We need a new six-axis robot arm with a hollow wrist for the people who build welding and machine-tending cells. They bolt the arm into their own cells and sell the whole thing, so it has to drop onto what they already have. It must carry 20 kg at 1811 mm reach, measured to the wrist centre. At the wrist they want 44 N m on the fourth and fifth axes and 22 N m on the last, plus room for 12 kg of their own gear on the elbow. A hose package up to 40 mm thick should run inside the wrist to the tool.

Speeds: at least 150°/s on the three main axes, 320°/s on the next two, 480°/s on the last. The base should swing at least 300° in all. Repeatability ±0.1 mm, IP54, 0 to 45 °C, and the arm must stay put when the power goes. Keep it under 280 kg, because many of them mount it on a track carriage. Their floor plates have four M16 threads on a 312 mm square. Their tool adapters have a 64 mm recess, a 50 mm centring boss and eight M4 screws on a 56 mm circle. It runs from our existing cabinet: 200 V motors, 24 V brakes, 5 V encoders.

We plan on 3,000 a year, and the arm without its cabinet has to cost us no more than €9,000 to build. We have our own turning, milling, gear cutting, hardening, grinding, sheet metal, welding, painting and assembly. Outside we can buy castings of every kind, forgings, extrusions, stampings, plastic and rubber parts, electronics and standard drive parts.

---

**What the joints have to hold**

I number the axes J1 to J6 from the floor. The reach splits into 150 mm from J1 forward to J2, 790 mm of upper arm, and a forearm whose wrist centre lies 835 mm along and 250 mm above J3: 150 + 790 + √(835² + 250²) = 1,811.6 mm.

The wrist limit tells me how far out the payload may sit: 44 / (20 × 9.81) = 0.22 m beyond the wrist centre. I estimate 46 kg for the upper arm, 32 kg for the elbow, 21 kg for the forearm and 5 kg for the wrist. Stretched out level, with 12 kg of customer gear on the elbow, J2 holds 9.81 × (46 × 0.35 + 32 × 0.89 + 21 × 1.40 + 5 × 1.66 + 20 × 1.89 + 12 × 0.97) ≈ 1,290 N m. J3 holds 9.81 × (32 × 0.10 + 21 × 0.60 + 5 × 0.87 + 20 × 1.10 + 12 × 0.18) ≈ 435 N m. These two numbers govern the arm.

**One cheek, one arm**

The upper arm could run in a fork or hang on one side of the turret. A fork needs a second cheek with a bearing in line with the first, and the J2 motor, 208 mm long without its encoder cap, would have to stand outside it. I hang the arm on one side, on the reducer's own main bearings. The motor then lies on the J2 axis, on the other side of the cheek, and J3 repeats the arrangement.

Material follows the lever. Base, turret and upper arm are iron, which is cheap and stiff. An aluminium upper arm of the same outline would need walls 170/70 = 2.4 times as thick, 17 mm instead of 7, and would save almost nothing: 46 against 50 kg per square metre of wall. Beyond J3 the housings and links are cast in A356 aluminium, because J3 has no torque to spare for iron.

**Three main joints**

All three use cycloidal reducers with built-in main bearings, since ±0.1 mm at 1.8 m leaves little room for backlash. A planetary gearbox with a separate slewing bearing would add backlash and one more pair of machined seats.

J1 must let the harness through. Its reducer is hollow, with a steel tube of 48 mm bore up the middle. Eight cables of 5 to 12 mm fill 23% of that bore, so they can twist over ±170°. The motor stands 114 mm off the axis and drives a centre gear round the tube. The ratio is 86/28 × 36/48 × 52 = 120, so 4,000 rpm gives 200°/s. With about 220 kg m² at full stretch, the 2,450 N m peak reaches rated speed in about 0.3 s. The tilting moment is 1,290 + 136 × 9.81 × 0.15 ≈ 1,490 N m, against 2,450 N m allowed running. When J2 pulls its 3,400 N m peak it rises to about 3,800 N m, the arm's upward acceleration included, against 4,900 allowed for a moment.

J2 has 57/17 × 40 = 134. Its 12 N m motor gives 1,610 N m before losses and I rate the joint at 1,350. J3 has 37/17 × 60 = 131. Its 5 N m motor could give more, but the reducer stops at 440 N m. J2's 18 M8 case screws stand on a 113 mm radius, so the 3,400 N m peak asks for 30 kN of friction. At about 25 kN a screw and a friction of 0.15 they hold 67 kN. A pilot centres each reducer face and one diamond pin clocks it.

**Keeping the wrist open**

The hose package wants the centre line, so the wrist drives must go round it. Motors at the elbow with concentric drive tubes would be the slim answer. But the J4 shaft has a 64 mm bore and the guide tube is 50 mm outside, which leaves 7 mm all round: enough for four motor leads, not for two more rotating tubes. So the J5 and J6 motors ride in the forearm, beside the guide tube.

Hollow strain-wave gears would make a compact wrist, but three of them do not suit €9,000. I use a spur pair of 20:32 and a hypoid set on each axis. A hypoid set gives 35:1 to 60:1 in one mesh, and J4's ring gear fits round its hollow shaft. J6 is driven through the J5 hub by a cross shaft and a mitre pair to the hollow flange.

| Axis | Ratio | Needed, N m | Rated, N m | Motor speed |
|---|---|---|---|---|
| J4 | 1.6 × 50 = 80 | 44 | 62 | 4,800 rpm at 360°/s |
| J5 | 1.6 × 60 = 96 | 44 + 22 = 66 | 75 | 5,760 rpm at 360°/s |
| J6 | 1.6 × 35 = 56 | 22 | 42 | 5,130 rpm at 550°/s |

J5 also holds J6's reaction, hence its higher ratio. The ratings assume that about 65% of the 1.2 N m motor's torque gets through, which has to be measured.

Each hypoid pinion runs in a turned sleeve with two taper bearings close behind its teeth, so it can be preloaded on the bench. Shims set tooth depth and backlash. That is bench labour, but it lets the castings keep ordinary tolerances. Crossed roller bearings carry J4, J5 and J6, since one ring takes thrust, radial load and tilt.

**How the pieces are made at 3,000 a year**

Five castings are made in sand: base in grey iron, turret and upper arm in ductile iron, elbow and wrist housing in aluminium. Forearm, motor cover, gear cover and wrist head are gravity die-cast, which repays a steel mould at this number. Pressure die casting would need far dearer tools and could not take the forearm's sand core. Machined faces carry a few millimetres of stock, mostly 2 to 3, and most walls have 1.2° of draft.

Our own gears are 16MnCr5, hobbed and case-hardened, with 0.04 mm taken off the teeth of each for backlash. Their teeth are not ground afterwards, which saves a step on every gear and costs some quietness. The rear cover, the shroud and the brackets are laser-cut sheet, gaskets are die-cut. The encoder caps, three to an arm, are moulded. Motors, reducers, hypoid and mitre sets, bearings and seals are bought.

**Cables, lubricant and building order**

Two sockets at the rear of the base take the cabinet's leads, and their mouths differ so that neither plug fits the other. The harness climbs the J1 tube, loops round J2, runs up the outer side of the arm in clips and ends at a junction on the elbow. The wrist leads enter through a gland at the rear, make a slack half turn for J4, and pass between shaft and guide tube. Grease fills J1 to J3; J4 and the wrist run in oil.

The turret is built upside down with its reducer, set on the base and screwed from below. Then come the J2 reducer, the upper arm and the J2 motor. Elbow and wrist are built and shimmed on the bench. The forearm is screwed to the J4 shaft from the rear, through the open housing. With the motor cover off and the leads unplugged, the wrist unit comes off with four M8 screws. Witness marks give each joint's zero.

**Check against the brief**

- Reach: met, 1,811 mm.
- Payload, held still with 12 kg on the elbow: J2 at 1,290 of 1,350 N m and J3 at 435 of 440. Both rest on estimated masses, so to be tested. J3 is the thinnest margin in the arm: the links' masses have to be taken from the model, and if they bring J3 above 440 N m it needs a larger reducer. The customer's gear hangs on three M6 threads, 8 mm deep; what they hold with its overhang and the arm's acceleration isn't worked out yet.
- Wrist moments: 62, 75 and 42 N m against 44, 66 and 22; to be tested with the real gear losses and with the wrist unit's own weight, which hangs beside J4's axis.
- Speeds: met with each axis moving alone, at 195, 175 and 180°/s against 150, then 360, 360 and 550°/s against 320, 320 and 480. When J5 turns at full speed, J6's motor has to follow at 60 × 56 = 3,360 rpm, which in one direction leaves J6 only about 280°/s of its own. J5's motor runs close to its 6,000 rpm limit. Lifting the full payload at full stretch and full speed takes 1,290 × 3.05 = 3.9 kW at J2, or about 4.7 kW from its 2.5 kW motor with losses. It could do that only for the second or so that a move lasts, and its torque curve must first show 11.5 N m at 3,900 rpm.
- Swing: met, 340° against 300°.
- Hose package: met for size, 46 mm clear in guide tube and flange for a package of 40 mm. A package will probably hold J5 to about ±140° instead of ±180°; to be tested.
- Mass: not shown. I estimate about 250 kg against 280; the pieces' masses have to be summed and the first arm weighed.
- Holding without power: met. Spring brakes hold 20 × 134 = 2,680 N m at J2 against 1,290, 8 × 131 = 1,050 at J3 against 435, and 104, 125 and 73 at J4 to J6 against 44, 66 and 22. On a level floor no weight turns J1, and its brake holds 20 × 120 = 2,400.
- Floor and tool faces: met for size, four 18 mm holes on the 312 mm square; 64 mm spigot, 50 mm bore and eight M4 on 56 mm. The bore is 4 mm deep, so the buyers must still tell us how long their centring boss is; a longer one needs a deeper bore.
- Cabinet: met, 200 V motors, 24 V brakes, 5 V encoders.
- Repeatability and 0 to 45 °C: to be tested.
- IP54: not met yet. Before it can be tested, the open top of the J1 tube needs a seal round the cables, which isn't in the model yet; without it water can run down to the backs of the base's sockets.
- Cost: not costed, so €9,000 isn't shown; bought parts need quotes and our own work needs times. Iron below J3, hypoid sets in the wrist, unground gear teeth and laser-cut sheet serve it.

One danger and one trade-off remain. J2 has a rubber bumper, but J1 has a hard stop only when the optional block is fitted, and J3 to J6 have none, so the controller alone limits them. If it fails, J1 or J3 can swing the loaded arm into someone, and J2 can break through its bumper. Before release J1 and J3 need fixed stops on every arm; these and J2's bumper must catch the full payload at full speed, and J1 must keep 300° of its swing. This need is missed. At full stretch and full speed the arm carries about 1,270 J about J1, 790 J about J2 and 180 J about J3, without the motors' rotors. J2's bumper has 15 mm of rubber round its bush, so it would have to push with at least 790 / 0.015 = 53 kN, on one M12 screw. If J1's stop gave way by 10 mm, its 20 mm pin would take 127 kN, and at 15 mm from its seat that bends it with about 2,400 MPa, too much even for hardened steel. I still have to work out how far each stop must give, what its seat in the casting can carry, and where J3's finds room beside the harness. The model doesn't have these stops, only J2's present bumper and, for J1, the turret's pin and the drilled pad that takes the optional block. And the motor cover sits on a soft gasket, so the open forearm gets no stiffness from it.

design.py (build123d, millimetres) builds the pieces and their assembly, and ends with product, the parts list, where each made piece names the folder of its shop programs. Its other words: bodies: what moves as one, the first standing still; joins: how the copies of a body hold; joints: a tree, each at 0 in the pose drawn; couples: gears, screws, belts and cables; cables: drawn only; order: each copy with the way it comes from, and how far; show: about six seconds of the product at work; stands: false if it is held, hung or bolted down; mounted: what a wall, door or bench holds; yearly: how many are made in a year; spec: the ratings, loads, sizes and flows of such a product; drives: what moves each axis; tools: tool points with their payload. Part 1 of 5:

FILE: design.py
"""Six-axis industrial arm with a hollow wrist: 20 kg payload, 1811 mm reach. The arm faces -x; its large motors point to -y."""

import functools
import math
from typing import NamedTuple

from build123d import *


# ---------------------------------------------------------------- axes and pose
J2_X, J2_Z = -150, 525  # the shoulder, ahead of J1 and above the floor
ARM = 790  # J2 to J3
OFFSET = 250  # J3 to the J4 line
FOREARM = 835  # J3 to the wrist centre, along the J4 line
FLANGE = 100  # wrist centre to the tool face
LEAN, PITCH = 41, 22  # upper arm back from upright, forearm up from level
ROLL, BEND = 180, 90 + PITCH

X, Y, Z = Vector(1, 0, 0), Vector(0, 1, 0), Vector(0, 0, 1)
TO_X, TO_Y, FROM_Y, FLIP = Rot(0, 90, 0), Rot(-90, 0, 0), Rot(90, 0, 0), Rot(180, 0, 0)  # turn a piece's z to +x, +y, -y, -z
WORLD = Location()
UPPER = Pos(J2_X, 0, J2_Z) * Rot(0, LEAN, 0)
ELBOW = UPPER * Pos(0, 0, ARM) * Rot(0, PITCH - LEAN, 0)
FORE = ELBOW * Pos(-FOREARM, 0, OFFSET)
HEAD = FORE * Rot(0, 90 - BEND, 0)

# ---------------------------------------------------------------- shop sizes
DRAFT = 1.2
STOCK = 3  # on the machined faces of castings
LEAD = 0.5  # lead-in chamfer of seats and spigots
PLAY, WIDE_PLAY, PRESS = 0.02, 0.05, 0.01  # a side: off a spigot in a bored seat, off one in a milled seat, and the grip of a seat on a bearing
SHEET, SHEET_R = 3, 3
CORD, THIN_CORD, SQUEEZED, SPREAD = 2, 1.5, 0.75, 1.4  # O-rings, and their grooves' depth and width in cords
GROOVE_DEPTH, GROOVE_WIDTH = SQUEEZED * CORD, SPREAD * CORD
GASKET_T, GASKET_GAP = 1, 0.8  # flat gaskets, free and fitted
FOAM_T, FOAM_GAP = 2, 1.4
SEAL_GRIP, LIP_GRIP = 0.1, 0.25  # a side: of a shaft seal in its seat, and of its lip on the shaft
SHIM = 0.5  # as drawn; each shim is chosen at assembly, from 0.2 to 0.8
BACKLASH = 0.04  # off each gear's teeth
MARK_D, MARK_DEPTH = 3, 1  # witness marks: the two of a joint stand in line at its zero
PITCHES = {3: 0.5, 4: 0.7, 5: 0.8, 6: 1, 8: 1.25, 10: 1.5, 12: 1.75, 16: 2}
TAP_DRILL = {3: 2.5, 4: 3.3, 5: 4.2, 6: 5, 8: 6.8, 10: 8.5, 12: 10.2, 16: 14}
CLEARANCE = {3: 3.4, 4: 4.5, 5: 5.5, 6: 6.6, 8: 9, 10: 11, 12: 13.5}
HEAD_D = {3: 5.5, 4: 7, 5: 8.5, 6: 10, 8: 13, 10: 16, 12: 18}
SINK = {3: 6.5, 4: 8, 5: 9.5, 6: 11, 8: 15, 10: 17, 12: 20}  # counterbores
WASHER = {5: (10, 1), 8: (16, 1.6)}  # captive washers, ISO 10644: outside and thickness
SOCKET = {3: 2.5, 4: 3, 5: 4, 6: 5, 8: 6, 10: 8, 12: 10}
PLUG_D, PLUG_PITCH, PLUG_L = 10, 1, 8  # taper plugs of the grease and oil ports


class Bolts(NamedTuple):
    """A set of screws: where they cross the joint face, the way they go in, their size and length, and the grip under the head or its washer."""
    points: list
    way: Vector
    d: int
    length: float
    grip: float
    washer: bool = False

    def at(self, place):
        return self._replace(points=[point(place, p) for p in self.points], way=heading(place, self.way))

    @property
    def seats(self):
        return [Vector(p) - self.way * self.grip for p in self.points]

    @property
    def places(self):
        return [Plane(p, z_dir=-self.way).location for p in self.seats]

    @property
    def thread(self):
        return math.ceil(self.shank - self.grip + 2 * PITCHES[self.d])

    @property
    def shank(self):
        return self.length - WASHER[self.d][1] if self.washer else self.length

    @property
    def sink(self):
        return WASHER[self.d][0] + 1 if self.washer else SINK[self.d]


class Pins(NamedTuple):
    """A set of dowels: where they cross the joint face, the way into the piece that they are pressed in, and their size.."""
    points: list
    way: Vector
    d: int
    length: int
    relief: Vector = None  # of a diamond pin beside a pilot: the way from the pilot's axis, along which it gives room

    def at(self, place):
        return self._replace(points=[point(place, p) for p in self.points], way=heading(place, self.way), relief=self.relief and heading(place, self.relief))

    @property
    def places(self):
        return [Plane(Vector(p) + self.way * self.length / 2, x_dir=self.relief, z_dir=-self.way).location for p in self.points]

    @property
    def tight(self):
        """Diameter and depth of the holes that hold them."""
        return self.d, self.length / 2

    @property
    def sliding(self):
        return self.d + PLAY, self.length / 2 + 2


class Gear(NamedTuple):
    module: float
    teeth: int
    start: float  # the faces, along the piece's axis
    end: float

    @property
    def r(self):
        return self.module * self.teeth / 2

    @property
    def tip(self):
        return self.r + self.module


def point(place, p):
    return (place * Pos(Vector(p))).position


def heading(place, way):
    return point(place, way) - place.position


def circle(r, angles, z=0):
    """Points on a bolt circle about z: so many, evenly spaced off the axes, or at the angles given."""
    angles = [360 * (k + 0.5) / angles for k in range(angles)] if isinstance(angles, int) else angles
    return [Vector(r, 0, z).rotate(Axis.Z, a) for a in angles]


def clocking_pin(r, angle, z, way, size):
    """One diamond pin beside a pilot on the z axis: the pilot centres the joint, and the pin only turns it."""
    return Pins(circle(r, [angle], z), way, *size, X.rotate(Axis.Z, angle))


def square(half, z=0):
    return [Vector(x, y, z) for x, y in box(-half, half, -half, half)]


def box(a0, a1, b0, b1):
    return [(a0, b0), (a1, b0), (a1, b1), (a0, b1)]


def octagon(half, flat):
    return [(half, -flat), (half, flat), (flat, half), (-flat, half), (-half, flat), (-half, -flat), (-flat, -half), (flat, -half)]


# ---------------------------------------------------------------- motors: z = 0 is the mounting face, the shaft points to -z
class Motor(NamedTuple):
    length: float  # without the encoder cap
    half: float  # of the flange
    flange: float
    pilot: float
    pilot_h: float
    shaft: float
    shaft_l: float
    key: tuple  # width, height, length, depth in the shaft, depth in the hub
    end_screw: int
    stator: tuple  # radii, outside and inside
    shields: tuple  # thickness, front and rear
    brake: float  # length

    @property
    def key_z(self):
        return -KEY_START - self.key[2] / 2

    @property
    def brake_z(self):
        return self.length - self.shields[1] - self.brake


KEY_START = 8  # from the mounting face
LONG_MOTOR = Motor(208, 69, 12, 110, 5, 24, 32, (8, 7, 20, 4, 3.3), 8, (60, 36), (14, 14), 42)  # J1 and J2
SHORT_MOTOR = LONG_MOTOR._replace(length=140)  # J3
WRIST_MOTOR = Motor(120, 30, 9, 50, 2.5, 9, 22, (3, 3, 8, 1.8, 1.4), 3, (26, 14), (10, 22), 24)  # J4, J5 and J6
MOTOR_HALF, MOTOR_FLAT = 68, 29  # the large motors' octagon
MOTOR_BOLTS = Bolts(square(55), -Z, 8, 25, LONG_MOTOR.flange)
WRIST_MOTOR_BOLTS = Bolts(circle(35, 4), -Z, 5, 16, WRIST_MOTOR.flange)
BOX_REACH, BOX_SOCKET_Y = 82, -75  # the large motors' two terminal boxes, on -y
POWER_BOX, BRAKE_BOX = (17, 40), (14, 28)  # half width, length
BRAKE_BOX_Z, POWER_BOX_BACK = 28, 23  # their middles, from the mounting face and from the rear face
WRIST_PILOT_DEPTH = WRIST_MOTOR.pilot_h + GROOVE_DEPTH  # an O-ring lies under the pilot
WRIST_SOCKETS = [(x, -37, 100) for x in (-8, 8)]  # power with brake, and encoder; they face the rear
END_THREAD = 2.8  # depth of the thread in a shaft's end, in diameters

# encoder cap and board: z = 0 is the motor's rear face
CAP_TIERS = [(MOTOR_HALF, MOTOR_FLAT, 16), (48, 36, 23), (42, 18, 42)]  # half across flats, half a flat, top
CAP_WALL, CAP_COVE = 3, 1.5  # the wall, and the radius of its inside corners
CAP_BOLTS = Bolts(circle(49, 4), -Z, 4, 30, CAP_TIERS[1][2])
CAP_SEAT, CAP_PAD_D, CAP_GASKET_BORE = Pos(0, 0, GASKET_GAP), 6.6, 72  # the cap stands on four pads, which limit its gasket's squeeze
CAP_SOCKET_Z, CAP_SOCKET_D, CAP_SOCKET_PITCH, CAP_SOCKET_BODY = 31.5, 12, 1, (15.5, 14)
CAP_SOCKET_HOLE, CAP_NUT = CAP_SOCKET_D + 0.2, (14, 2.5)  # the nut's flats and height; the cap's crown keeps it from turning
CAP_NUT_PAD, CAP_NUT_PAD_W = 0.6, 18  # lifts the nut clear of the rounded corner under the crown
BOARD_L, BOARD_W, BOARD_R, BOARD_T, BOARD_Z, BOARD_HOLE = 60, 44, 4, 1, 14, 3.2
BOARD_BOLTS = Bolts([(x, 0, BOARD_Z) for x in (-25, 25)], -Z, 3, 6, BOARD_T)
BOARD_PLUG = (0, -16)  # for the lead from the cap's socket
MAGNET_D, MAGNET_H, MAGNET_Z = 10, 2.5, 8.5  # its face lies 1.25 under the sensor, which hangs under the board
ROTOR_END = 1.5
HOLDER_D, HOLDER_SPIGOT, HOLDER_CUP, GLUE_PLAY = 14, (8, 8), 2, 0.06  # the brass holder keeps the magnet 7 from the rotor's steel


class Pinion(NamedTuple):
    """A motor's pinion: z = 0 is the mouth of its blind bore, which seats on the shaft's end.."""
    motor: Motor
    gap: float  # from the motor's face
    hub: float
    hub_l: float
    gear: Gear
    screw_l: float

    @property
    def depth(self):
        return self.motor.shaft_l - self.gap

    @property
    def keyway_l(self):
        return KEY_START - self.gap + self.motor.key[2] + 0.3

    @property
    def relief(self):
        """The groove into which the keyway's tool runs out: its radius and its far end."""
        return self.motor.shaft / 2 + self.motor.key[4] + 0.2, self.keyway_l + RELIEF_W


J1_PINION = Pinion(LONG_MOTOR, 8, 38, 21, Gear(2, 28, 21, 41), 35)
INPUT_PINION = Pinion(LONG_MOTOR, 8, 38, 30, Gear(1.25, 17, 45, 60), 55)  # J2 and J3
INPUT_NECK, INPUT_CONE = 17.5, 6  # neck and coned hub clear the hob
RELIEF_W = 2
WRIST_PINION = Pinion(WRIST_MOTOR, 7, 16, 8, Gear(1, 20, 8, 20), 12)


# ---------------------------------------------------------------- cycloidal reducers: z = 0 is the carrier's face, +z leads away from the motor
class Reducer(NamedTuple):
    bore: float  # radius of the carrier
    case: float
    length: float
    carrier_l: float
    sun: Gear
    planet: Gear
    pins: int
    carrier_bolts: Bolts
    case_bolts: Bolts
    dowel: tuple  # one in the carrier's face and one in the case's

    @property
    def cranks(self):
        return circle(self.sun.r + self.planet.r, CRANK_ANGLES)

    @property
    def carrier_pin(self):
        return clocking_pin(self.carrier_bolts.points[0].length, CARRIER_PIN_ANGLE, 0, -Z, self.dowel)

    @property
    def case_pin(self):
        first = self.case_bolts.points[0]
        return clocking_pin(math.hypot(first.X, first.Y), CASE_PIN_ANGLE, self.length, Z, self.dowel)


CRANK_ANGLES = (90, 210, 330)
POST_ANGLES = [a + 60 + k for a in CRANK_ANGLES for k in (-36, -12, 12, 36)]  # the carrier's screws stand between the cranks
CARRIER_PIN_ANGLE, CASE_PIN_ANGLE = 150, 180
CARRIER_PILOT, CASE_START = 5, 6
REDUCER_DOWEL, LINK_DOWEL, SMALL_DOWEL = (8, 20), (6, 16), (4, 10)
DIAMOND_LAND, DIAMOND_WAIST = 1, 0.6  # a diamond pin's two lands, and its width between the reliefs in diameters; the size 8 gives 0.14 each way, the size 6 gives 0.11
DIAMOND_GRIP = 0.02  # of its shank in the reamed seat: H7/p6
CENTRE_SMALL, CENTRE_LARGE = Gear(1.5, 48, 1, 15), Gear(2, 86, 30, 47)
J1_REDUCER = Reducer(108, 126, 69, 60, CENTRE_SMALL, Gear(1.5, 36, -14, -2), 52, Bolts(circle(98, POST_ANGLES), -Z, 8, 65, 51), Bolts(circle(115.5, 12, 69), -Z, 8, 45, 32), REDUCER_DOWEL)
J2_REDUCER = Reducer(104, 122, 77, 73, INPUT_PINION.gear, Gear(1.25, 57, -14, -2), 40, Bolts(circle(88, POST_ANGLES), -Z, 10, 80, 62), Bolts(circle(113, 18, 77), -Z, 8, 30, 15), REDUCER_DOWEL)
J3_REDUCER = Reducer(73, 85, 46, 43, INPUT_PINION.gear, Gear(1.25, 37, -14, -2), 60, Bolts(circle(64, POST_ANGLES), -Z, 8, 50, 34), Bolts(circle(78.5, 18, 46), -Z, 6, 25, 14), LINK_DOWEL)
J2_CASE_RING, J3_CASE_RING = (209, CORD), (145, THIN_CORD)  # bore and cord of the O-rings in the cases' rear faces, inside their screws
J1_CARRIER_Z = 315
MOTOR_Y, CARRIER_Y, RIM_Y = 4, 73, 78  # the faces of the J2 and J3 drives
J1_FRAME = Pos(0, 0, J1_CARRIER_Z) * FLIP
J2_FRAME = Pos(J2_X, CARRIER_Y, J2_Z) * TO_Y
SIDE_FRAME = Pos(0, CARRIER_Y, 0) * TO_Y  # the same place on a link whose origin lies on the joint
ARM_TOP_FRAME = Pos(0, 0, ARM) * SIDE_FRAME
J1_MOTOR_Y, J1_MOTOR_Z = -(J1_PINION.gear.r + CENTRE_LARGE.r), 392
J1_MOTOR = Pos(0, J1_MOTOR_Y, J1_MOTOR_Z)
J2_MOTOR = Pos(J2_X, MOTOR_Y, J2_Z) * FROM_Y
J3_MOTOR = Pos(0, MOTOR_Y, 0) * FROM_Y
PILOT_DEPTH = LONG_MOTOR.pilot_h + 1

# centre gear and cable tube
CENTRE_BEARING = (65, 85, 10)  # bore, outside, width
CENTRE_TOP, CENTRE_BORE, CENTRE_NECK = 48, 59, 67.5
CENTRE_SEAT, CENTRE_GRIP, CENTRE_COLLAR = 70, 0.04, (73, 1.5)  # the large wheel is pressed and keyed on after both are hobbed; the collar's diameter and width
CENTRE_KEY, CENTRE_KEY_Z = (5, 5, 14, 3, 2.3), (CENTRE_LARGE.start + CENTRE_LARGE.end) / 2
TUBE_D, TUBE_BORE, TUBE_FLANGE, TUBE_FLANGE_T, TUBE_L, TUBE_RING = 56, 48, 77, 6, 204, 16
TUBE_SEAL = (TUBE_D, 72, 8)
TUBE_SEAL_Z = J1_CARRIER_Z + CENTRE_TOP + CENTRE_BEARING[2] + 2
TUBE_BOLTS = Bolts(circle(33.5, 4), Z, 4, 14, TUBE_FLANGE_T)

# ---------------------------------------------------------------- base
BASE_R, BASE_TOP_R, BASE_H, BASE_EDGE, BASE_WALL = 180, 152, 232, 10, 15
BASE_FLAT = (-167, -161)  # the front flat, at the floor and at the top
FOOT = [(90, 90), (60, 150), (60, 173), (146, 173), (149, 177), (161, 177), (177, 161), (177, 149), (173, 146), (173, 78), (150, 78)]
FOOT_T, FOOT_HOLE, FOOT_SINK, FOOT_SINK_DEPTH = 22, 18, 25, 5
FOOT_HOLES = square(156, FOOT_T)  # M16 floor bolts
BASE_SEAT_Z, BASE_SEAT_R = J1_CARRIER_Z - J1_REDUCER.length, 123
BASE_PILOT_H, BASE_PILOT_BORE = 7, 96
DECK_Z = BASE_SEAT_Z - J1_REDUCER.case_bolts.grip  # underside
STOP_PAD_Z, STOP_PAD_R = 239, 137
STOP_PAD_HOLES = circle(STOP_PAD_R, (158, 164, 196, 202), STOP_PAD_Z)
STOP_PIN_HOLE = (-STOP_PAD_R, 0, STOP_PAD_Z)
BASE_MARK = (STOP_PAD_R, 0, BASE_H)  # under the turret's stop pin
BOX_X, BOX_HALF, BOX_H = 176, 104, 188
BOX_PADS, BOX_PAD_Z = [box(150, BOX_X + 2, s * 60, s * 84) for s in (-1, 1)], 194
WINDOW = box(-78, 78, 42, 164)
PLATE_HALF, PLATE_Z, PLATE_T = 96, (26, 182), 6  # connector plate
BOX_FRAME = Plane.YZ.offset(BOX_X).location
PLATE_FRAME = BOX_FRAME * Pos(0, 0, GASKET_GAP)
PLATE_OUTLINE = box(-PLATE_HALF, PLATE_HALF, *PLATE_Z)
PLATE_BOLTS = Bolts([(y, z, 0) for y in (-88, 88) for z in (36, 104, 172)], -Z, 5, 16, PLATE_T)
SOCKET_SIZE, SOCKET_CUT, SOCKET_H = (82, 36), (60, 26), 24  # heavy-duty bulkhead sockets
SOCKET_AT = [(-18, 76), (-18, 128)]  # power with brakes, signals
SOCKET_BOLTS = Bolts([(x, 0, 0) for x in (-35, 35)], -Z, 4, 10, 4)
BATTERY_SIZE, BATTERY_CUT, BATTERY_DEPTH, BATTERY_AT = (46, 116), (40, 92), 60, (52, 104)
BATTERY_BOLTS = Bolts([(0, y, 0) for y in (-52, 52)], -Z, 4, 10, 4)
TAG_T, TAG_D, TAG_L, TAG_BARREL = 2, 10, 20, 4  # earth terminals, with their toothed washers
EARTH_BOLT = Bolts([(-18, 155, 0)], Z, 5, 8, TAG_T)  # behind the plate
BASE_EARTH_BOLT = EARTH_BOLT._replace(points=[(0, 13, 0)], way=-Z)  # under the plate, for the cabinet's earth lead
J1_OUTLET, J1_OUTLET_L = (BASE_SEAT_R - 0.5, 0, BASE_H + 7), 30  # grease

# ---------------------------------------------------------------- turret
TURRET_Z, TURRET_PARTING = J1_CARRIER_Z - CARRIER_PILOT, 72
DECK = [(0, 300), (138, 300), (138, 337), (129, 347), (106, 351), (101, 376), (0, 382)]
DECK_REAR = [(-141, 300), (141, 300), (141, 340), (131, 351), (108, 355), (103, 380), (-103, 380), (-108, 355), (-141, 351)]
CHEEK = [(0, MOTOR_Y - STOCK), (101, MOTOR_Y - STOCK), (123, 56), (125, TURRET_PARTING), (124.5, RIM_Y + STOCK), (0, RIM_Y + STOCK)]  # radius, y
PEDESTAL = [(-160, 300), (-64, 300), (-54, 470), (-150, 520), (-251, 472), (-238, 428), (-205, 374)]
FRONT_WALL = [(-156, 300), (-104, 300), (-104, 350), (-150, 358), (-214, 484), (-249, 484), (-249, 476)]
FRONT_EDGE = [(-90, 352), (-58, 480), (-24, 535), (9, 637), (-120, 637), (-120, 352)]  # y, z
MOTOR_BAY = [(-224, 470), (-160, 362), (20, 362), (20, 650), (-207, 650), (-207, 602), (-224, 585)]
MOTOR_FACE, MOTOR_FACE_R = (J2_X - 70, J2_X + 115, J2_Z - 71, J2_Z + 71), 20
MOTOR_PAD, MOTOR_PAD_EDGE = box(-77, 77, 372, 400), J1_MOTOR_Y - 70
PINION_CASE, PINION_CASE_Y = [(-37, 300), (37, 300), (41, 356), (68, 384), (-68, 384), (-41, 356)], -153
PINION_POCKET_D, PINION_POCKET_Z = 66, 328
OUTLET, OUTLET_BORE = [(-62, 370), (62, 370), (62, 405), (48, 420), (-48, 420), (-62, 405)], 60
LUG_X, LUG_Y, LUG_Z = 64, -154, 326  # tapped lugs for the transport brackets
LUG_HOLES = [(x, LUG_Y, LUG_Z) for x in (-LUG_X, LUG_X)]
FAR_LUG_HOLES = [(x, -y, z) for x, y, z in LUG_HOLES]
GUSSET = [(-50, 20, 378), (-96, 18, 376), (-146, 15, 344)]  # over each near lug: y, half width, top
TAIL, TAIL_Y, TAIL_Z = box(100, 160, 300, 359), -60, 354  # the deck's tail, for the rear lifting eyes, the stop pin and a harness clip
TAIL_FLAT = box(114, 176, -76, 92)
STOP_PIN = Pins([(STOP_PAD_R, 0, TURRET_Z)], Z, 20, 60)  # meets the stop block that the base's pad takes as an option
STOP_PIN_GRIP = 0.04  # it hangs from its seat, so it is ground oversize: H7/s6
FRONT_STOP, REAR_STOP = box(-190, -150, 322, 374), box(26, 70, 370, 462)  # the bumper lands on them just past J2's range
J1_CHAMBER_R, J1_CHAMBER_Z = 93, 365
J2_CHAMBER_R, J3_CHAMBER_R, CHAMBER_Y = 87, 61, 54
PILOT_LIP, PILOT_CORED, WAIST_R = 9, LONG_MOTOR.pilot - 2 * STOCK, 57  # the J2 and J3 motors' pilots, and the hollow behind them
TURRET_FIXING, FIXING_D = circle(123, (-36, 42, 100), TURRET_Z), 6.6  # holes for the machining fixture
EYE_HOLE, EYE_BOSS, EYE_BOSS_Y = (J2_X - 42, 48, J2_Z + 118), box(J2_X - 66, J2_X - 18, J2_Z + 90, J2_Z + 120), 24
EYE_HOLES = [EYE_HOLE, *[(134, y, TAIL_Z) for y in (-38, 38)]]  # a three-leg sling on these hangs the folded arm level
EYE_THREAD, EYE_DEPTH, EYE_FACE = 12, 24, 36  # for DIN 580 M12 eye bolts: shank 20.5, collar 30, 340 kg each
TURRET_MARK = (J2_X - 124.5, TURRET_PARTING, J2_Z + 10)
J1_PORT, J1_PORT_BOSS = (18, -162, 338), 28  # grease
J2_PORT = (J2_X + 75, MOTOR_Y, J2_Z - 43)
GUARD_X, GUARD_Z, GUARD_LIP = (-76, 62), (512, 573), 22
GUARD_BOLTS = Bolts([(-66, MOTOR_Y, z) for z in (522, 546)], Y, 5, 12, SHEET)
GUARD_SLOTS, GUARD_SLOT = [(x, 538) for x in (5, 35)], (14, 5)  # for cable ties

# ---------------------------------------------------------------- upper arm: z runs from J2 to J3
ARM_IN, ARM_PARTING, ARM_EDGE, ARM_WALL = 111, 128, 14, 7
HUB_R, TOP_R = 136, 92
WAIST = [(79, 235), (77, 650)]  # half width, z
ARM_BACK = [(166, -150), (184, 60), (226, 222), (203, 698), (143, 785), (143, 900)]  # y of the outer face, z
ARM_ROOM = (150, 680)
HUB_RIM_R, HUB_RECESS_R, HUB_PILOT = 134, 127, 9
HUB_FLOOR, TOP_FLOOR = CARRIER_Y + J2_REDUCER.length, CARRIER_Y + J3_REDUCER.length
HUB_POCKET, TOP_POCKET = (96, 162), (64, 131)  # radius and floor of the pockets in the outer face
BUMPER_Z, BUMPER_D, BUMPER_L, PAD_Y, PAD_R = 201, 54, 38, 80, 19
BUMPER_BOLT = Bolts([(0, PAD_Y, BUMPER_Z)], Y, 12, 40, 20)
PAD_HOLES = [(x, PAD_Y - 2, BUMPER_Z) for x in (-46, 46)]  # for the bumper at a reduced range
TOP_PAD, TOP_PAD_Y = box(-62, 62, 677, 701), 86
TOP_NOTCH_X, TOP_NOTCH_W, TOP_NOTCH_DEPTH = -20, 4, 4  # J3's witness notch
HUB_TAB, HUB_TAB_R, HUB_TAB_Y = box(-HUB_RIM_R - 4, -HUB_RECESS_R + 4, -6, 26), 132.5, 98  # carries J2's witness mark
ARM_MARK = (0.5 - HUB_TAB_R, HUB_TAB_Y + 5, TURRET_MARK[2] - J2_Z)
FLOOR_RELIEF, HUB_LAND, TOP_LAND = 2, 98, 68  # inside these radii the floors stay as cast, clear of the reducers
ARM_PORTS = [*[(x, HUB_POCKET[1], 0) for x in (-85, 85)], *[(x, TOP_POCKET[1], ARM) for x in (-54, 54)]]  # grease outlets
ARM_LUGS, LUG_FLAT = [(-52, 224, 250), (-52, 204.2, 660), (52, 207.6, 590)], 22  # flats where the casting's three locating lugs are milled off
CORE_HOLES, CORE_HOLE_D = [(-12, 221, 300), (-12, 206.5, 600)], 40
CORE_PLUG_D, CORE_PLUG_H, CORE_PLUG_GRIP = 45, 6, 0.2  # DIN 443 cup plug, oversize on its hole
CLIP_D, CLIP_W, CLIP_REACH, CLIP_BAND, CLIP_LINER, CLIP_LEGS = 20, 15, 19, 1, 1.8, 2.2  # harness clips
CLIP_BOLTS = Bolts([(48, y, z) for y, z in ((228, 260), (219, 450), (210, 640))], -Y, 6, 12, CLIP_LEGS)
TURRET_CLIP_BOLT = CLIP_BOLTS._replace(points=[(150, 66, TAIL_Z)], way=-Z)
GATE_FLAT = -HUB_R + 2

# ---------------------------------------------------------------- spur and hypoid drive of J4, J5 and J6
# z = 0 is the floor of the gear chamber, on the hypoid pinion's axis; the motor lies toward +x and +z
WHEEL = Gear(1, 32, 10, 20)
WHEEL_HUB, WHEEL_BORE, WHEEL_KEY, WHEEL_KEY_Z = 22, 12, (4, 4, 10, 2.5, 1.8), 12
SPUR_CENTRES = WHEEL.r + WRIST_PINION.gear.r
CHAMBER_H, MOTOR_PLATE_T, MOTOR_PLATE_HOLE = 28, 8, 26
PINION_BEARING, TAIL_BEARING = (17, 40, 13.25), (17, 40, 12)  # a taper pair, back to back, close behind each pinion's teeth; the long shafts' tails float in a ball bearing
PINION_CONE, PINION_CUP = 12, 11  # widths of a 30203's rings, ISO 355; they overlap to the bearing's width
SLEEVE_D, SLEEVE_BORE, SLEEVE_FLANGE, SLEEVE_FLANGE_T = 45, 34, 48, 4
SHORT_SLEEVE, LONG_SLEEVE = 52, 180  # the short one is as long as the taper pair
SLEEVE_PROUD = 0.15  # the flange stands above the floor, so that the clamp always presses it
SLEEVE_CLAMP_T, SLEEVE_CLAMP_BORE, SLEEVE_CLAMP_GAP = 4, 38, 0.5
EAR_R, EAR_ANGLES, EAR_W = 28, (-69, 69), 12  # the clamp's two screws, and their pockets
SLEEVE_BOLTS = Bolts(circle(EAR_R, EAR_ANGLES), -Z, 5, 16, SLEEVE_PROUD + SLEEVE_CLAMP_T)
WHEEL_ROOM, PINION_ROOM = SLEEVE_FLANGE + 0.2, 26
PINION_COLLAR, PINION_NUT = (23, 2), (10, 1, 16, 5)  # diameter and length; thread, pitch, across flats, height
SHORT_SPACER, LONG_SPACER = [(WHEEL_HUB, 2, length) for length in (SHORT_SLEEVE - 2 * PINION_CONE, LONG_SLEEVE - SHORT_SLEEVE - TAIL_BEARING[2])]  # tube, wall, length


class Hypoid(NamedTuple):
    ratio: int
    sleeve: float
    head_r: float
    head: tuple  # both ends, from the floor of the gear chamber
    rim: tuple  # the ring gear's radii, and the top of its teeth
    seat: float  # depth of the sleeve's bore
    clamp: Location  # how the sleeve's clamp is turned


J4_HYPOID = Hypoid(50, SHORT_SLEEVE, 10.5, (62, 80), (50, 65, 47), 70, WORLD)
J5_HYPOID = Hypoid(60, LONG_SLEEVE, 7, (192, 207), (43, 56, 86.5), 181, Rot(0, 0, -15))
J6_HYPOID = Hypoid(35, LONG_SLEEVE, 7, (209, 225), (28, 40, 88.5), 181, Rot(0, 0, 15))

# ---------------------------------------------------------------- elbow: the origin lies on J3
J4_FRONT, J4_REAR = -205, -56
J4_FRAME = Pos(J4_FRONT, 0, OFFSET) * TO_X
J4_ROWS = [(J4_FRONT - 7, 92, (-36, 36), 36, (-92, 93)), (-150, 99, (-44, 54), 42, (-93, 114)), (J4_REAR + 7, 99, (-44, 54), 42, (-93, 114))]  # x, half width, side flat, half the top flat, bottom and top
J3_BOSS_R, WEB_Y = 80, 68
WEB = [(-185, 215), (-185, 102), (-136, 18), (-66, -36), (60, -20), (66, 40), (-52, 160), (-52, 215)]
WEB_WINDOW = [(-132, 98), (-132, 54), (-116, 28), (-90, 28), (-74, 76), (-50, 98)]  # cable way
SHELF, SHELF_Z, SHELF_Y = box(-185, -100, 99, 156), 105, -130
SHELF_TAIL = [(-112, 106), (-22, 106), (-22, 122), (-84, 128), (-112, 150)]
NECK, NECK_Y = box(-170, -52, 107, 236), -95
NECK_RIB, NECK_RIB_Y = box(-183, -160, 146, 180), -54
NECK_WINDOW, NECK_WINDOW_X = box(2, 30, 134, 156), -168  # y and z, and its floor
WELL = box(-110, -64, 116, 200), (-84, 52)  # cored hollows under the cable room, with their ends
WEB_HOLLOW = [(-162, 110), (-162, 169), (-100, 169), (-66, 152), (20, 70), (-38, 70), (-38, 110)], (9, 52)  # its floor keeps clear of the J3 carrier's threads
SHELF_HOLLOW = [(-146, -106), (-111, -106), (-111, -92), (-96, -77), (-96, -68), (-108, -68), (-120, -80), (-146, -80)], (118, 146)
NECK_POCKET, NECK_POCKET_Y = box(-147, -121, 160, 220), -76
SIDE_PAD, SIDE_PAD_Y = box(-100, -60, 170, 240), -108
SIDE_STRIP_X, SIDE_STRIP_Y = -110, -102
SIDE_HOLES = [*[(SIDE_STRIP_X, SIDE_STRIP_Y, OFFSET + z) for z in (-6, 42)], (-32, SHELF_Y + 2, 114)]  # for the user's equipment
GLASS_AT, GLASS_THREAD, GLASS_PITCH = (-142, -104, OFFSET + 42), 16, 1.5  # oil sight glass
J4_PORT = (-158, SHELF_Y + 2, 122)
J3_PORT = (70, 63, 33)
ELBOW_MARK = Vector(TOP_NOTCH_X, 0, TOP_PAD[0][1] + 12 - ARM).normalized() * (J3_BOSS_R + 0.5) + Y * (RIM_Y - 4)
J4_BEARING, J4_BEARING_Z = (100, 150, 20), -2  # along J4 from the housing's front face
J4_SEAT_D = J4_BEARING[1] + PLAY  # the middle of H7
J4_CHAMBER_D, J4_REAR_BORE, REAR_FACE = 134, 172, (-100, 126)
J4_SHAFT_D, J4_SHAFT_BORE, J4_SHAFT_FLANGE, J4_SHAFT_Z, J4_SPIGOT = 72, 64, 120, (-19, 101), 8
J4_GEAR_Z, J4_GEAR_T = J4_BEARING_Z + J4_BEARING[2], 10
J4_GEAR_BOLTS = Bolts(circle(42, range(0, 360, 45), J4_GEAR_Z), -Z, 6, 20, J4_GEAR_T)
FOREARM_BOLTS = Bolts(circle(42, 8, J4_SHAFT_Z[0]), -Z, 6, 60, J4_GEAR_Z + J4_GEAR_T - J4_SHAFT_Z[0])  # from the rear, through ring gear and shaft
FOREARM_PIN = clocking_pin(42, 0, J4_SHAFT_Z[0], Z, LINK_DOWEL)
FOREARM_RING, SPIGOT_RING_Z = (99, CORD), J4_SHAFT_Z[0] - J4_SPIGOT / 2  # O-rings outside and inside these screws
J4_CAP_R, J4_CAP_NOSE, J4_CAP_H, J4_CAP_LIP = 88, 76, 17, 64
J4_CAP_BOLTS = Bolts(circle(82, 12), Z, 5, 16, 6)  # the steel cap clamps the bearing's split outer ring; its screws are drawn to 8 N m
J4_CAP_MARK = (-73, 0, -J4_CAP_H)
J4_CAP_RING, J4_CAP_REBATE = (151, CORD), 156  # an O-ring round the bearing, under the cap
J4_FRONT_SEAL, J4_FRONT_SEAL_Z = (J4_SHAFT_FLANGE, 140, 7), -9
J4_REAR_SEAL = (J4_SHAFT_D, 90, 8)
SEAL_PLATE_Z, SEAL_PLATE_R, SEAL_PLATE_SEAT, SEAL_PLATE_SPIGOT, SEAL_PLATE_T = 89, 85, 144, 6, 8
SEAL_PLATE_BOLTS = Bolts(circle(78.5, 4), -Z, 5, 16, SEAL_PLATE_T)
REAR_FRAME = Pos(0, 0, OFFSET) * Plane.YZ.offset(J4_REAR).location
REAR_COVER_T, REAR_COVER_FRAME = 3, REAR_FRAME * Pos(0, 0, GASKET_GAP)
REAR_COVER = [(98, -44), (98, 54), (42, 113), (-42, 113), (-98, 54), (-98, -44), (-42, -92), (42, -92)]
REAR_COVER_BOLTS = Bolts([(s * y, z, 0) for s in (-1, 1) for y, z in ((36, -85), (91, -36), (69, 66), (30, 100))], -Z, 5, 12, REAR_COVER_T)
GLAND_AT, GLAND_THREAD, GLAND_PITCH, GLAND_BORE, GLAND_FLATS = (32, -56), 25, 1.5, 15, 30
J4_PINION_X, J4_PINION_Y = -147, -34
J4_DRIVE = Plane((J4_PINION_X, J4_PINION_Y, SHELF_Z + CHAMBER_H), x_dir=-Y, z_dir=-Z).location
J4_MOTOR = Plane((J4_PINION_X, J4_PINION_Y - SPUR_CENTRES, SHELF_Z - MOTOR_PLATE_T), x_dir=-X, z_dir=-Z).location
J4_PLATE = (-182, -108, -127, -4)
SHELF_SEAT = box(-200, J4_PLATE[1] + 3, -145, -2)
J4_PLATE_BOLTS = Bolts([(x, -17, SHELF_Z) for x in (-174, -118)], Z, 5, 16, MOTOR_PLATE_T)
J4_PLATE_PINS = Pins([(-175, -100, SHELF_Z), (-114, -28, SHELF_Z)], Z, *SMALL_DOWEL)
SHROUD_BOLTS = Bolts([(x, -115, SHELF_Z) for x in (-170, -122)], Z, 5, 20, MOTOR_PLATE_T + SHEET)
SHROUD_X, SHROUD_SIDE, SHROUD_Z = -190, -170, (-57, SHELF_Z - MOTOR_PLATE_T)
SHROUD_FRAME = Plane.YZ.offset(SHROUD_X).location  # the shroud's x, y, z are the elbow's y, z, x
SHROUD_FACE = [(6, 36), (30, 56), (56, 70), (56, 90), (34, 94), (-26, 80), (-40, 68), (-45, 40), (-49, 40)]  # the far edge, with its ear and notch
SHROUD_CHEEK = [(-51, 6), (-51, 144), (84, 144), (102, 82), (91, 12), (91, 6)]
SHROUD_TAB, SHROUD_TAB_L, SHROUD_LIP = (-130, -92), 78, (-160, 6)
SHROUD_TIES, SHROUD_TIE_Z, SHROUD_TIE_L = [(-55, -37), (-16, 8)], 112, 21  # two tabs turned down, to which the J3 motor's leads are tied
SHROUD_FLOOR = [(SHROUD_LIP[0], 6), (SHROUD_LIP[0], 30), *[(SHROUD_TIES[0][k], z) for k, z in ((0, 30), (0, SHROUD_TIE_Z), (1, SHROUD_TIE_Z), (1, 30))], (-30, 30),
                *[(y, SHROUD_TIE_Z) for y in SHROUD_TIES[1]], (SHROUD_TIES[1][1], 108), (12, 108), (12, 118), (44, 118), (44, 96),
                (SHROUD_LIP[1], 14), (SHROUD_LIP[1], 6)]  # the lower lip, a finger, and the strap back to the elbow, with a relief beside its tab
SHROUD_ACCESS, SHROUD_ACCESS_D = (SHROUD_BOLTS.points[0][1], SHROUD_Z[0], SHROUD_BOLTS.points[0][0] - SHROUD_X), 10  # for the key
STRAP_BOLTS = Bolts([(-80, y, SHROUD_Z[0] + SHEET) for y in (21, 35)], Z, 6, 12, SHEET)
STRAP_HOLE = 7  # ISO 273 coarse, since the strap lies two bends from the shroud's other screws
STRAP_SEAT = box(-90, -70, -10, 56)  # milled across the lug
STRAP_LUG, STRAP_LUG_Y = box(-88.5, -50, SHROUD_Z[0] - 0.5, 4), 44
BRACKET_W, BRACKET_L, BRACKET_LIP = 52, 82, 32
BRACKET_FRAME = Pos(-210, WEB_Y, 113) * Rot(0, 24, 0) * TO_Y
BRACKET_BOLTS = Bolts([(x, 0, 0) for x in (50, 70)], -Z, 6, 12, SHEET)
BRACKET_HOLES, BRACKET_HOLE = [(y, z) for y in (-21, 21) for z in (17, 26)], 4.5
BLOCK_FRAME, BLOCK_SIZE = Pos(-100, WEB_Y, 138) * TO_Y, (76, 32, 26)  # the harness's junction
LOWER_SOCKETS = {-26: 9, -13: 7, 0: 12, 13: 8, 26: 7}  # place and size: J4's power and encoder, J3's power, brake and encoder
UPPER_SOCKETS = {-17.5: 9, -4.5: 7, 8.5: 9, 21.5: 7}  # power and encoder of J5, and of J6
INLETS = {(-28, 7): 14, (-28, -8): 10}  # the arm's power and signal cables; they come in from outboard, where the upper arm never passes
BLOCK_BOLTS = Bolts([(x, 0, 0) for x in (-12, 30)], -Z, 4, 35, BLOCK_SIZE[2])
WEB_PADS = [(BRACKET_FRAME, BRACKET_BOLTS, box(-10, 88, -30, 30)), (BLOCK_FRAME, BLOCK_BOLTS, box(-46, 46, -20, 20))]  # their milled seats

# ---------------------------------------------------------------- forearm: the origin is the wrist centre, +x leads to the elbow; h is the distance to the gear side, -y
FOREARM_END = FOREARM + J4_FRONT + J4_SHAFT_Z[0]
FOREARM_J4 = Pos(FOREARM, 0, -OFFSET) * J4_FRAME
FOREARM_NOSE, SEAM, COVER_END = 228, 270, 530
JOINT_H, FOREARM_PARTING, WRIST_PARTING = 51, 44, 62
FOREARM_WALL, FOREARM_WEB, FOREARM_THROAT, THROAT_AT = 7, 21, 50, (4, 0)
FOREARM_MARK = (FOREARM_END - 6, 0, -69)
BACK_ROWS = [(FOREARM_NOSE - 6, 74, 71), (SEAM + 0.5, 79.3, 70), (445, 81.3, 65), (492, 80.3, 64), (COVER_END + 4, 69.5, 63)]  # x, half height, radius of the back
TROUGH_ROWS = [(SEAM - 1, 79, 70), (485, 79, 64), (COVER_END - 12, 70, 63)]
BAND = 24  # half the flat band along the gear side
# sections of the gear side: x, half height, h of the shoulder, h of the band
WRIST_ROWS = [(0, 75, 88, 125), (SEAM + 8, 79, 101, 130)]
COVER_ROWS = [(SEAM + FOAM_GAP, 79, 101, 130), (445, 81, 101, 131), (492, 80, 92, 110), (COVER_END - 1.5, 71, 60, 86)]
COVER_WALL, COVER_H = 4, JOINT_H + GASKET_GAP
COVER_GASKET_HALF = [(517, 66), (290, 66), (SEAM + 0.5, 71), (SEAM + 0.5, 78.5), (445, 80.5), (492, 79.5), (COVER_END - 2, 70.5)]
COVER_GASKET = [*COVER_GASKET_HALF, *[(x, -z) for x, z in reversed(COVER_GASKET_HALF)]]
PRY_SLOTS, PRY_SLOT, PRY_DEPTH = [((-131.5, 0), 90), ((-111.5, -64.5), -57)], (22, 6), 4  # at the motor cover's seam: places and angles, size
FOREARM_HUB = [(-84, -24), (-56, -70), (-FOREARM_PARTING, -71), (28, -68), (67, -28), (67, 28), (28, 68), (-FOREARM_PARTING, 71), (-56, 70), (-84, 24)]
HUB_HOLLOW = [(-75, -22), (-51, -61), (24, -59), (58, -25), (58, 25), (24, 59), (-51, 61), (-75, 22)]
HUB_HOLLOW_X = COVER_END + 5  # keeps the wall between trough and hub thin enough to freeze sound
WRIST_BOLTS = Bolts([(x, -JOINT_H, z) for x in (238, 256) for z in (-58, 58)], -Y, 8, 45, 26, True)
WRIST_NOTCHES, NOTCH_Y = [box(FOREARM_NOSE - 12, 266, s * 49, s * 90) for s in (-1, 1)], 14  # flats at the mouths of their counterbores
WRIST_PINS = Pins([(235, -JOINT_H, z) for z in (-38, 38)], -Y, 6, 20)
COVER_BOLTS = Bolts([(x, -JOINT_H, z) for x in (300, 470) for z in (-72, 72)], -Y, 4, 30, 20)
COVER_BOSS, COVER_SINK = 12, 10
V_RING, V_RING_AT = (50, 5, 7), REAR_COVER_FRAME * Pos(0, 0, REAR_COVER_T)  # shaft, height and fitted width; its lip runs on the rear cover
GUIDE_D, GUIDE_WALL, GUIDE_L = V_RING[0], 2, FOREARM + J4_REAR + REAR_COVER_T + V_RING[2] + 3 - FOREARM_NOSE
GUIDE_SEAT, GUIDE_RING_X = GUIDE_D + 0.2, FOREARM_NOSE + 4
GUIDE_LEAD, GUIDE_LEAD_ANGLE = 2.5, 18  # ISO 3601-2 lead-in at both ends, for the O-ring and the V-ring
GUIDE_HUB_X = FOREARM_END - J4_SPIGOT - 1  # the tube's second seat starts here, ahead of J4's spigot
LEAD_WAY, LEAD_WAY_D = Vector(GUIDE_HUB_X, 13, 0).rotate(Axis.X, 120), 44  # beside that seat, for the wrist motors' leads
GUIDE_SCREW, GUIDE_SCREW_L, GUIDE_DOG = (GUIDE_HUB_X - 5, GUIDE_D / 2, 0), 12, (4, 1.75)  # its dog point holds the tube in the forearm's hub, so that warmth moves mostly the nose, in its O-ring
GUIDE_HOLE, GUIDE_HOLE_D = (0, GUIDE_D / 2, GUIDE_SCREW[0] - FOREARM_NOSE), GUIDE_DOG[0] + 0.2
NOSE_WALL, NOSE_HALF = 16, 46  # the trough runs on between the wrist's screws
NOSE_SLOPE = [(2, -126), (-82, -84), (-82, -134), (2, -134)]
GEAR_COVER_H, RAMP_X, RAMP_END, SEALANT_T = 74, 38, 93, 0.3  # the gear cover's joint is flat, and from RAMP_X it rises at 45 degrees over the sleeves
WRIST_POCKET = (110, 220)
WRIST_HOLLOW = [(-46, -70), (-90, -69), (-90, -56), (-66, -55), (-66, 52), (-90, 53), (-90, 69), (-46, 70)]
WRIST_MARK = (65, -JOINT_H, 0)
J5_FRAME = FROM_Y  # z is h
J5_BEARING, J5_BEARING_H = (70, 100, 13), 61
J5_SEAL, J5_WEB_BORE, J5_RECESS_D, J5_RECESS_H = (105, 120, 4), 92, 110, 57  # the seal lies flush with the joint face; the hub's track runs on into the recess behind it
CLAMP_R, CLAMP_BORE, CLAMP_T = 61, 93, 6.5
CLAMP_BOLTS = Bolts(circle(55, 12, GEAR_COVER_H), -Z, 4, 12, CLAMP_T - 4)
GEAR_COVER_BOLTS = Bolts(circle(67, (64, 122, 180, 238, 296), GEAR_COVER_H), Z, 4, 25, 18)
GEAR_COVER_PINS = Pins(circle(68, (90, 270), GEAR_COVER_H), -Z, *SMALL_DOWEL)
GEAR_ROOM = [(62, 0), (61.5, 9), (57.5, 15), (34, 27), (0, 30)]  # radius, above the joint
GEAR_TUNNEL, TUNNEL_R, TUNNEL_X = [(-70, -50), (-116.4, -48.8), (-120.2, 45.6), (-70, 47)], 23, 58  # over the two sleeves
PINION_WAY, PINION_WAY_H = box(11, 62, -37, 34), 106  # over the pinions' teeth
SLEEVE_MOUTH = box(28, 64, -42, 39)  # in the housing, in front of the sleeves
OIL_PORT, OIL_PORT_SINK = (17, -98, -47), 25
SLEEVE_X = SEAM - CHAMBER_H
J5_PINION, J6_PINION = (94, -26), (96, 23)  # h, z
CHAMBER_LINK, CHAMBER_LINK_D = (SEAM, -(J5_PINION[0] + J6_PINION[0]) / 2, (J5_PINION[1] + J6_PINION[1]) / 2), 16  # joins the two wheels' rooms
J5_MOTOR_WAY, J6_MOTOR_WAY = (0, 24, -7), (0, 24, 7)
J5_DRIVE = Plane((SLEEVE_X, -J5_PINION[0], J5_PINION[1]), x_dir=J5_MOTOR_WAY, z_dir=X).location
J6_DRIVE = Plane((SLEEVE_X, -J6_PINION[0], J6_PINION[1]), x_dir=J6_MOTOR_WAY, z_dir=X).location
J5_MOTOR, J6_MOTOR = [Plane(point(drive, (SPUR_CENTRES, 0, CHAMBER_H + MOTOR_PLATE_T)), x_dir=Z, z_dir=X).location for drive in (J5_DRIVE, J6_DRIVE)]
WRIST_PLATE_FRAME = Plane.YZ.offset(SEAM).location
WRIST_PLATE = [(-38, -62), (-56, -70), (-99, -70), (-112, -53), (-120, -37), (-125, -22), (-125, 22), (-120, 37), (-112, 53), (-99, 70), (-56, 70), (-38, 62)]
WRIST_PLATE_BOLTS = Bolts([(-59, -1.5, 0), (-118, -2, 0), (-82, 64, 0), (-81, -64, 0)], -Z, 4, 12, 3.5)
WRIST_PLATE_PINS = Pins([(-62, z, 0) for z in (-65, 65)], -Z, *SMALL_DOWEL)

# ---------------------------------------------------------------- J5 hub and wrist head; along J6, d is the distance from the wrist centre
HEAD_H, HEAD_R, HEAD_FACE = 50, 55, 72
HEAD_DRUM = [(0, -15), (32, -15), (34, -27), (54, -33), (HEAD_R + 0.5, -HEAD_FACE - STOCK), (0, -HEAD_FACE - STOCK)]
HEAD_PLATE_H = 28
MITRE, MITRE_FACE, MITRE_DISH = Gear(2, 40, 0, 0), 8, 38

MITRE_ROOM_D, MITRE_ROOM = 85, 32.2
MITRE_STEP_D, MITRE_STEP_H = 79, 35  # the room narrows round the gear's toe, to leave a wall behind the counterbores of the head's screws
HUB_SPIGOT, HUB_RING_H, HUB_BACK, HUB_NOSE, HUB_NOSE_D, HUB_BORE = 45.5, 48, J5_RECESS_H - 0.5, 77, 46, 33
CROSS_BEARING = (20, 37, 12)
MITRE_SPACER = (25, 2, HUB_NOSE - HUB_SPIGOT - 2 * CROSS_BEARING[2])
HEAD_BOLTS = Bolts(circle(47.5, range(-18, 199, 36), HEAD_H), Z, 5, 25, 18, True)
HEAD_PIN = Pins(circle(47.5, [72], HEAD_H), Z, *SMALL_DOWEL)
HEAD_MARK = (0, -HEAD_H + 5, HEAD_R - 1)
J5_GEAR_BOLTS = Bolts(circle(28.5, 8, GEAR_COVER_H), -Z, 5, 12, 4)
J6_GEAR_H, CROSS_HEX, CROSS_NUT = 88, 17, (15, 1, 25, 5)  # thread, pitch, outside, height
J6_BEARING, J6_BEARING_D = (60, 90, 13), 69
J6_RING_END, J6_O_RING = 87, (91, THIN_CORD)
VENT, VENT_SINK, VENT_L = (0, 53, -52), 14, 14  # lets the air out while the wrist is filled with oil
J6_RING_BOLTS = Bolts(circle(50, range(0, 360, 60), HEAD_FACE), -Z, 4, 20, 10.5)
FLANGE_D, FLANGE_MOUTH, FLANGE_MOUTH_DEPTH, FLANGE_BORE = 64, 50, 4, 46  # tool face: pilot 64, bore 50, eight M4 on 56
FLANGE_HOLES = circle(28, 8, FLANGE)
FLANGE_PIN_HOLE, FLANGE_PIN_D, FLANGE_PIN_DEPTH = (28, 0, FLANGE), 4, 6  # H7, for the tool's locating pin, as ISO 9409-1 has it
FLANGE_MARK, J6_RING_MARK = (FLANGE_D / 2, 0, J6_RING_END + 4), (42, 0, J6_RING_END)
FLANGE_NUT, FLANGE_KEY, FLANGE_KEY_D, FLANGE_TAIL = (55, 1.5, 62, 5), (4, 4, 20, 2.5, 1.8), 56, 16
NUT_NOTCHES, NUT_NOTCH, NUT_NOTCH_DEPTH = circle(FLANGE_NUT[2] / 2 + 0.5, 4, FLANGE_NUT[3]), 4, 2  # for a pin spanner
J6_FRONT_SEAL, J6_REAR_SEAL, J6_REAR_SEAL_D = (FLANGE_D, 76, 4), (50, 58, 4), 22
J6_FRAME = FLIP  # z is d


# ================================================================ features
def level(z):
    return Plane.XY.offset(z)


def side(y):
    """Sketch plane with x and z; its normal is -y."""
    return Plane.XZ.offset(-y)


def across(x):
    return Plane.YZ.offset(x)


def outline(plane, corners, r=0):
    """A polygon, its corners rounded by r."""
    corners = [tuple(c)[:2] for c in corners]
    if sum(a[0] * b[1] - a[1] * b[0] for a, b in zip(corners, corners[1:] + corners[:1])) < 0:
        corners.reverse()
    with BuildSketch(plane) as sketch:
        Polygon(*corners, align=None)
        if r:
            fillet(sketch.vertices(), r)
    return sketch.sketch


def disc(plane, r, at=(0, 0)):
    with BuildSketch(plane) as sketch:
        with Locations(at):
            Circle(r)
    return sketch.sketch


def slot(plane, length, width, at=(0, 0), angle=0):
    with BuildSketch(plane) as sketch:
        with Locations(at):
            SlotOverall(length, width, rotation=angle)
    return sketch.sketch


def drawn(sketch, *ways, mode=Mode.ADD, angle=DRAFT, edge=0):
    """Extrudes the sketch along each way, narrowing by the draft; edge rounds the far end."""
    for way in ways:
        prism = Solid.extrude(sketch.face(), way)
        walls = [f for f in prism.faces() if abs(f.normal_at().dot(way.normalized())) < 0.01]
        prism = prism.draft(walls, Plane(sketch.face().center(), z_dir=way), angle)
        add(prism.fillet(edge, prism.faces().sort_by(Axis((0, 0, 0), way))[-1].edges()) if edge else prism, mode=mode)


def blend(r, where=None):
    """Fillets the creases that the last feature made."""
    fillet([e for e in edges(Select.NEW) if where is None or where(e.center())], r)


def turned(profile, place=WORLD, mode=Mode.ADD):
    """Revolves a profile of (radius, z) about the z axis of place."""
    revolve(outline(Plane(place * Plane.XZ.location), profile), Axis(place.position, heading(place, Z)), mode=mode)


def broken(profile):
    """A profile of (radius, z) in which a third number chamfers that corner."""
    out = []
    for k, p in enumerate(profile):
        if len(p) == 2:
            out.append(p)
            continue
        for q in (profile[k - 1], profile[(k + 1) % len(profile)]):
            f = p[2] / math.dist(p[:2], q[:2])
            out.append((p[0] + (q[0] - p[0]) * f, p[1] + (q[1] - p[1]) * f))
    return out


def groove(r, z, inward=True):
    """The corners of an O-ring's groove in a round face, along +z."""
    floor = r - GROOVE_DEPTH if inward else r + GROOVE_DEPTH
    return [(r, z - GROOVE_WIDTH / 2), (floor, z - GROOVE_WIDTH / 2), (floor, z + GROOVE_WIDTH / 2), (r, z + GROOVE_WIDTH / 2)]


def groove_radii(ring):
    bore, cord = ring
    return [(bore + cord + way * SPREAD * cord) / 2 for way in (-1, 1)]


def face_groove(ring, place):
    """An O-ring's groove in a flat face that looks along the z axis of place."""
    turned(box(*groove_radii(ring), -SQUEEZED * ring[1], 0), place, Mode.SUBTRACT)


def holes(points, way, profile):
    """Cuts a hole of this profile, (radius, depth), at each point."""
    with BuildPart() as tool:
        turned([(0, profile[0][1]), *profile, *([(0, profile[-1][1])] if profile[-1][0] else [])])
    with Locations(*[Plane(Vector(p), z_dir=way) for p in points]):
        add(tool.part, mode=Mode.SUBTRACT)


def drilled(points, way, d, depth, back=0):
    holes(points, way, [(d / 2, -back), (d / 2, depth)])


def seat(at, way, d, depth):
    """A bored seat with its lead-in."""
    holes([at], way, [(d / 2 + LEAD, 0), (d / 2, LEAD), (d / 2, depth)])


def drill_depth(d, thread):
    return thread + 2 * PITCHES[d]


def tapped(points, way, d, thread, back=0):
    """Blind tapped holes; the tap drill goes deeper and ends in its point."""
    r, depth = TAP_DRILL[d] / 2, drill_depth(d, thread)
    holes(points, way, [(d / 2, -back), (d / 2, thread), (r, thread), (r, depth), (0, depth + r * math.tan(math.radians(20)))])


def threads(bolts):
    tapped(bolts.points, bolts.way, bolts.d, bolts.thread)


def passes(bolts, sunk=0):
    """Clearance holes; with sunk, counterbores that reach so far back from the heads' seats."""
    r, head = CLEARANCE[bolts.d] / 2, bolts.sink / 2
    holes(bolts.seats, bolts.way, [*([(head, -sunk), (head, 0)] if sunk else []), (r, 0), (r, bolts.grip)])


def pin_seats(pins, depth=None):
    """Reamed holes that hold the dowels."""
    drilled(pins.points, pins.way, pins.d, depth or pins.tight[1])


def pin_holes(pins, depth=None):
    """Reamed holes of the piece that slides onto them."""
    drilled(pins.points, -pins.way, pins.sliding[0], depth or pins.sliding[1])


def mark(at, way):
    drilled([at], way, MARK_D, MARK_DEPTH, 1.5)


def port(at, way, depth, d=PLUG_D, pitch=PLUG_PITCH):
    """A plug's thread, and the passage behind it."""
    thread = PLUG_L + 2 * pitch
    holes([at], way, [(d / 2, 0), (d / 2, thread), *([((d - pitch) / 2, thread), ((d - pitch) / 2, depth)] if depth > thread else [])])


def faced(at, way, size=2000, depth=12):
    """Takes the stock off a face: all that lies up to depth outside it."""
    extrude(outline(Plane(Vector(at), z_dir=way), box(-size / 2, size / 2, -size / 2, size / 2)), depth, mode=Mode.SUBTRACT)


def folded(start, end, out, leg=0):
    """A bend of 90 degrees up to +z along a sheet's edge, and a straight leg above it."""
    start, end = Vector(start), Vector(end)
    plane = Plane(start, x_dir=out, z_dir=out.cross(Z))
    with BuildSketch(plane) as section:
        with Locations((0, SHEET_R + SHEET)):
            Circle(SHEET_R + SHEET)
            Circle(SHEET_R, mode=Mode.SUBTRACT)
        Rectangle(SHEET_R + SHEET, SHEET_R + SHEET, align=Align.MIN, mode=Mode.INTERSECT)
        if leg:
            Polygon(*box(SHEET_R, SHEET_R + SHEET, SHEET_R + SHEET, leg), align=None)
    extrude(section.sketch, (end - start).length, dir=(end - start).normalized())


def flank_angle(r, teeth, radius):
    """Half the angle that an involute tooth of pitch radius r takes at this radius."""
    pressure, base = math.radians(20), r * math.cos(math.radians(20))
    roll = math.acos(min(base / radius, 1))
    return math.pi / 2 / teeth - BACKLASH / 2 / r + math.tan(pressure) - pressure - math.tan(roll) + roll


def toothed(gear):
    """Adds a gear's teeth and body; a tooth stands on +x."""
    root, base = gear.r - 1.25 * gear.module, gear.r * math.cos(math.radians(20))
    start = max(root, base)
    radii = [start + (gear.tip - start) * f for f in (0, 0.15, 0.45, 1)]
    edges, step = [], math.tau / gear.teeth
    for k in range(gear.teeth):
        def spot(radius, way, tooth=k):
            angle = tooth * step + way * flank_angle(gear.r, gear.teeth, radius)
            return Vector(radius * math.cos(angle), radius * math.sin(angle), gear.start)
        edges += [Edge.make_spline([spot(r, -1) for r in radii]), Edge.make_three_point_arc(*[spot(gear.tip, way) for way in (-1, 0, 1)]), Edge.make_spline([spot(r, 1) for r in reversed(radii)])]
        floor = [spot(start, 1), *([spot(root, 1), spot(root, -1, k + 1)] if start > root else []), spot(start, -1, k + 1)]
        edges += [Edge.make_line(a, b) for a, b in zip(floor, floor[1:])]
    extrude(Face(Wire(edges)), gear.end - gear.start, dir=Z)


def in_mesh(place, gear, mate_place, mate):
    """The place turned about its z until the gear's teeth stand in the mate's gaps."""
    seen = place.inverse() * mate_place
    line, tooth = (math.degrees(math.atan2(v.Y, v.X)) for v in (seen.position, heading(seen, X)))
    return place * Rot(0, 0, line + 180 / gear.teeth - (tooth - line - 180) * mate.teeth / gear.teeth)


def keyway(key, bore, start, end):
    """A hub's keyway, on +x."""
    extrude(outline(level(start), box(0, bore / 2 + key[4], -key[0] / 2, key[0] / 2)), end - start, mode=Mode.SUBTRACT)


def key_place(key, shaft, z):
    """The floor of a shaft's key seat, on +x."""
    return Plane((shaft / 2 - key[3], 0, z), x_dir=Z, z_dir=X)


def key_seat(key, shaft, z):
    extrude(slot(key_place(key, shaft, z), key[2], key[0]), key[1], mode=Mode.SUBTRACT)


def ear(plane, angle, gap=0):
    """The pocket of one of a sleeve clamp's screws; with a gap, the clamp's own ear."""
    return slot(plane, 2 * (EAR_W - gap), EAR_W - 2 * gap, tuple(circle(EAR_R - EAR_W / 2, [angle])[0])[:2], angle)
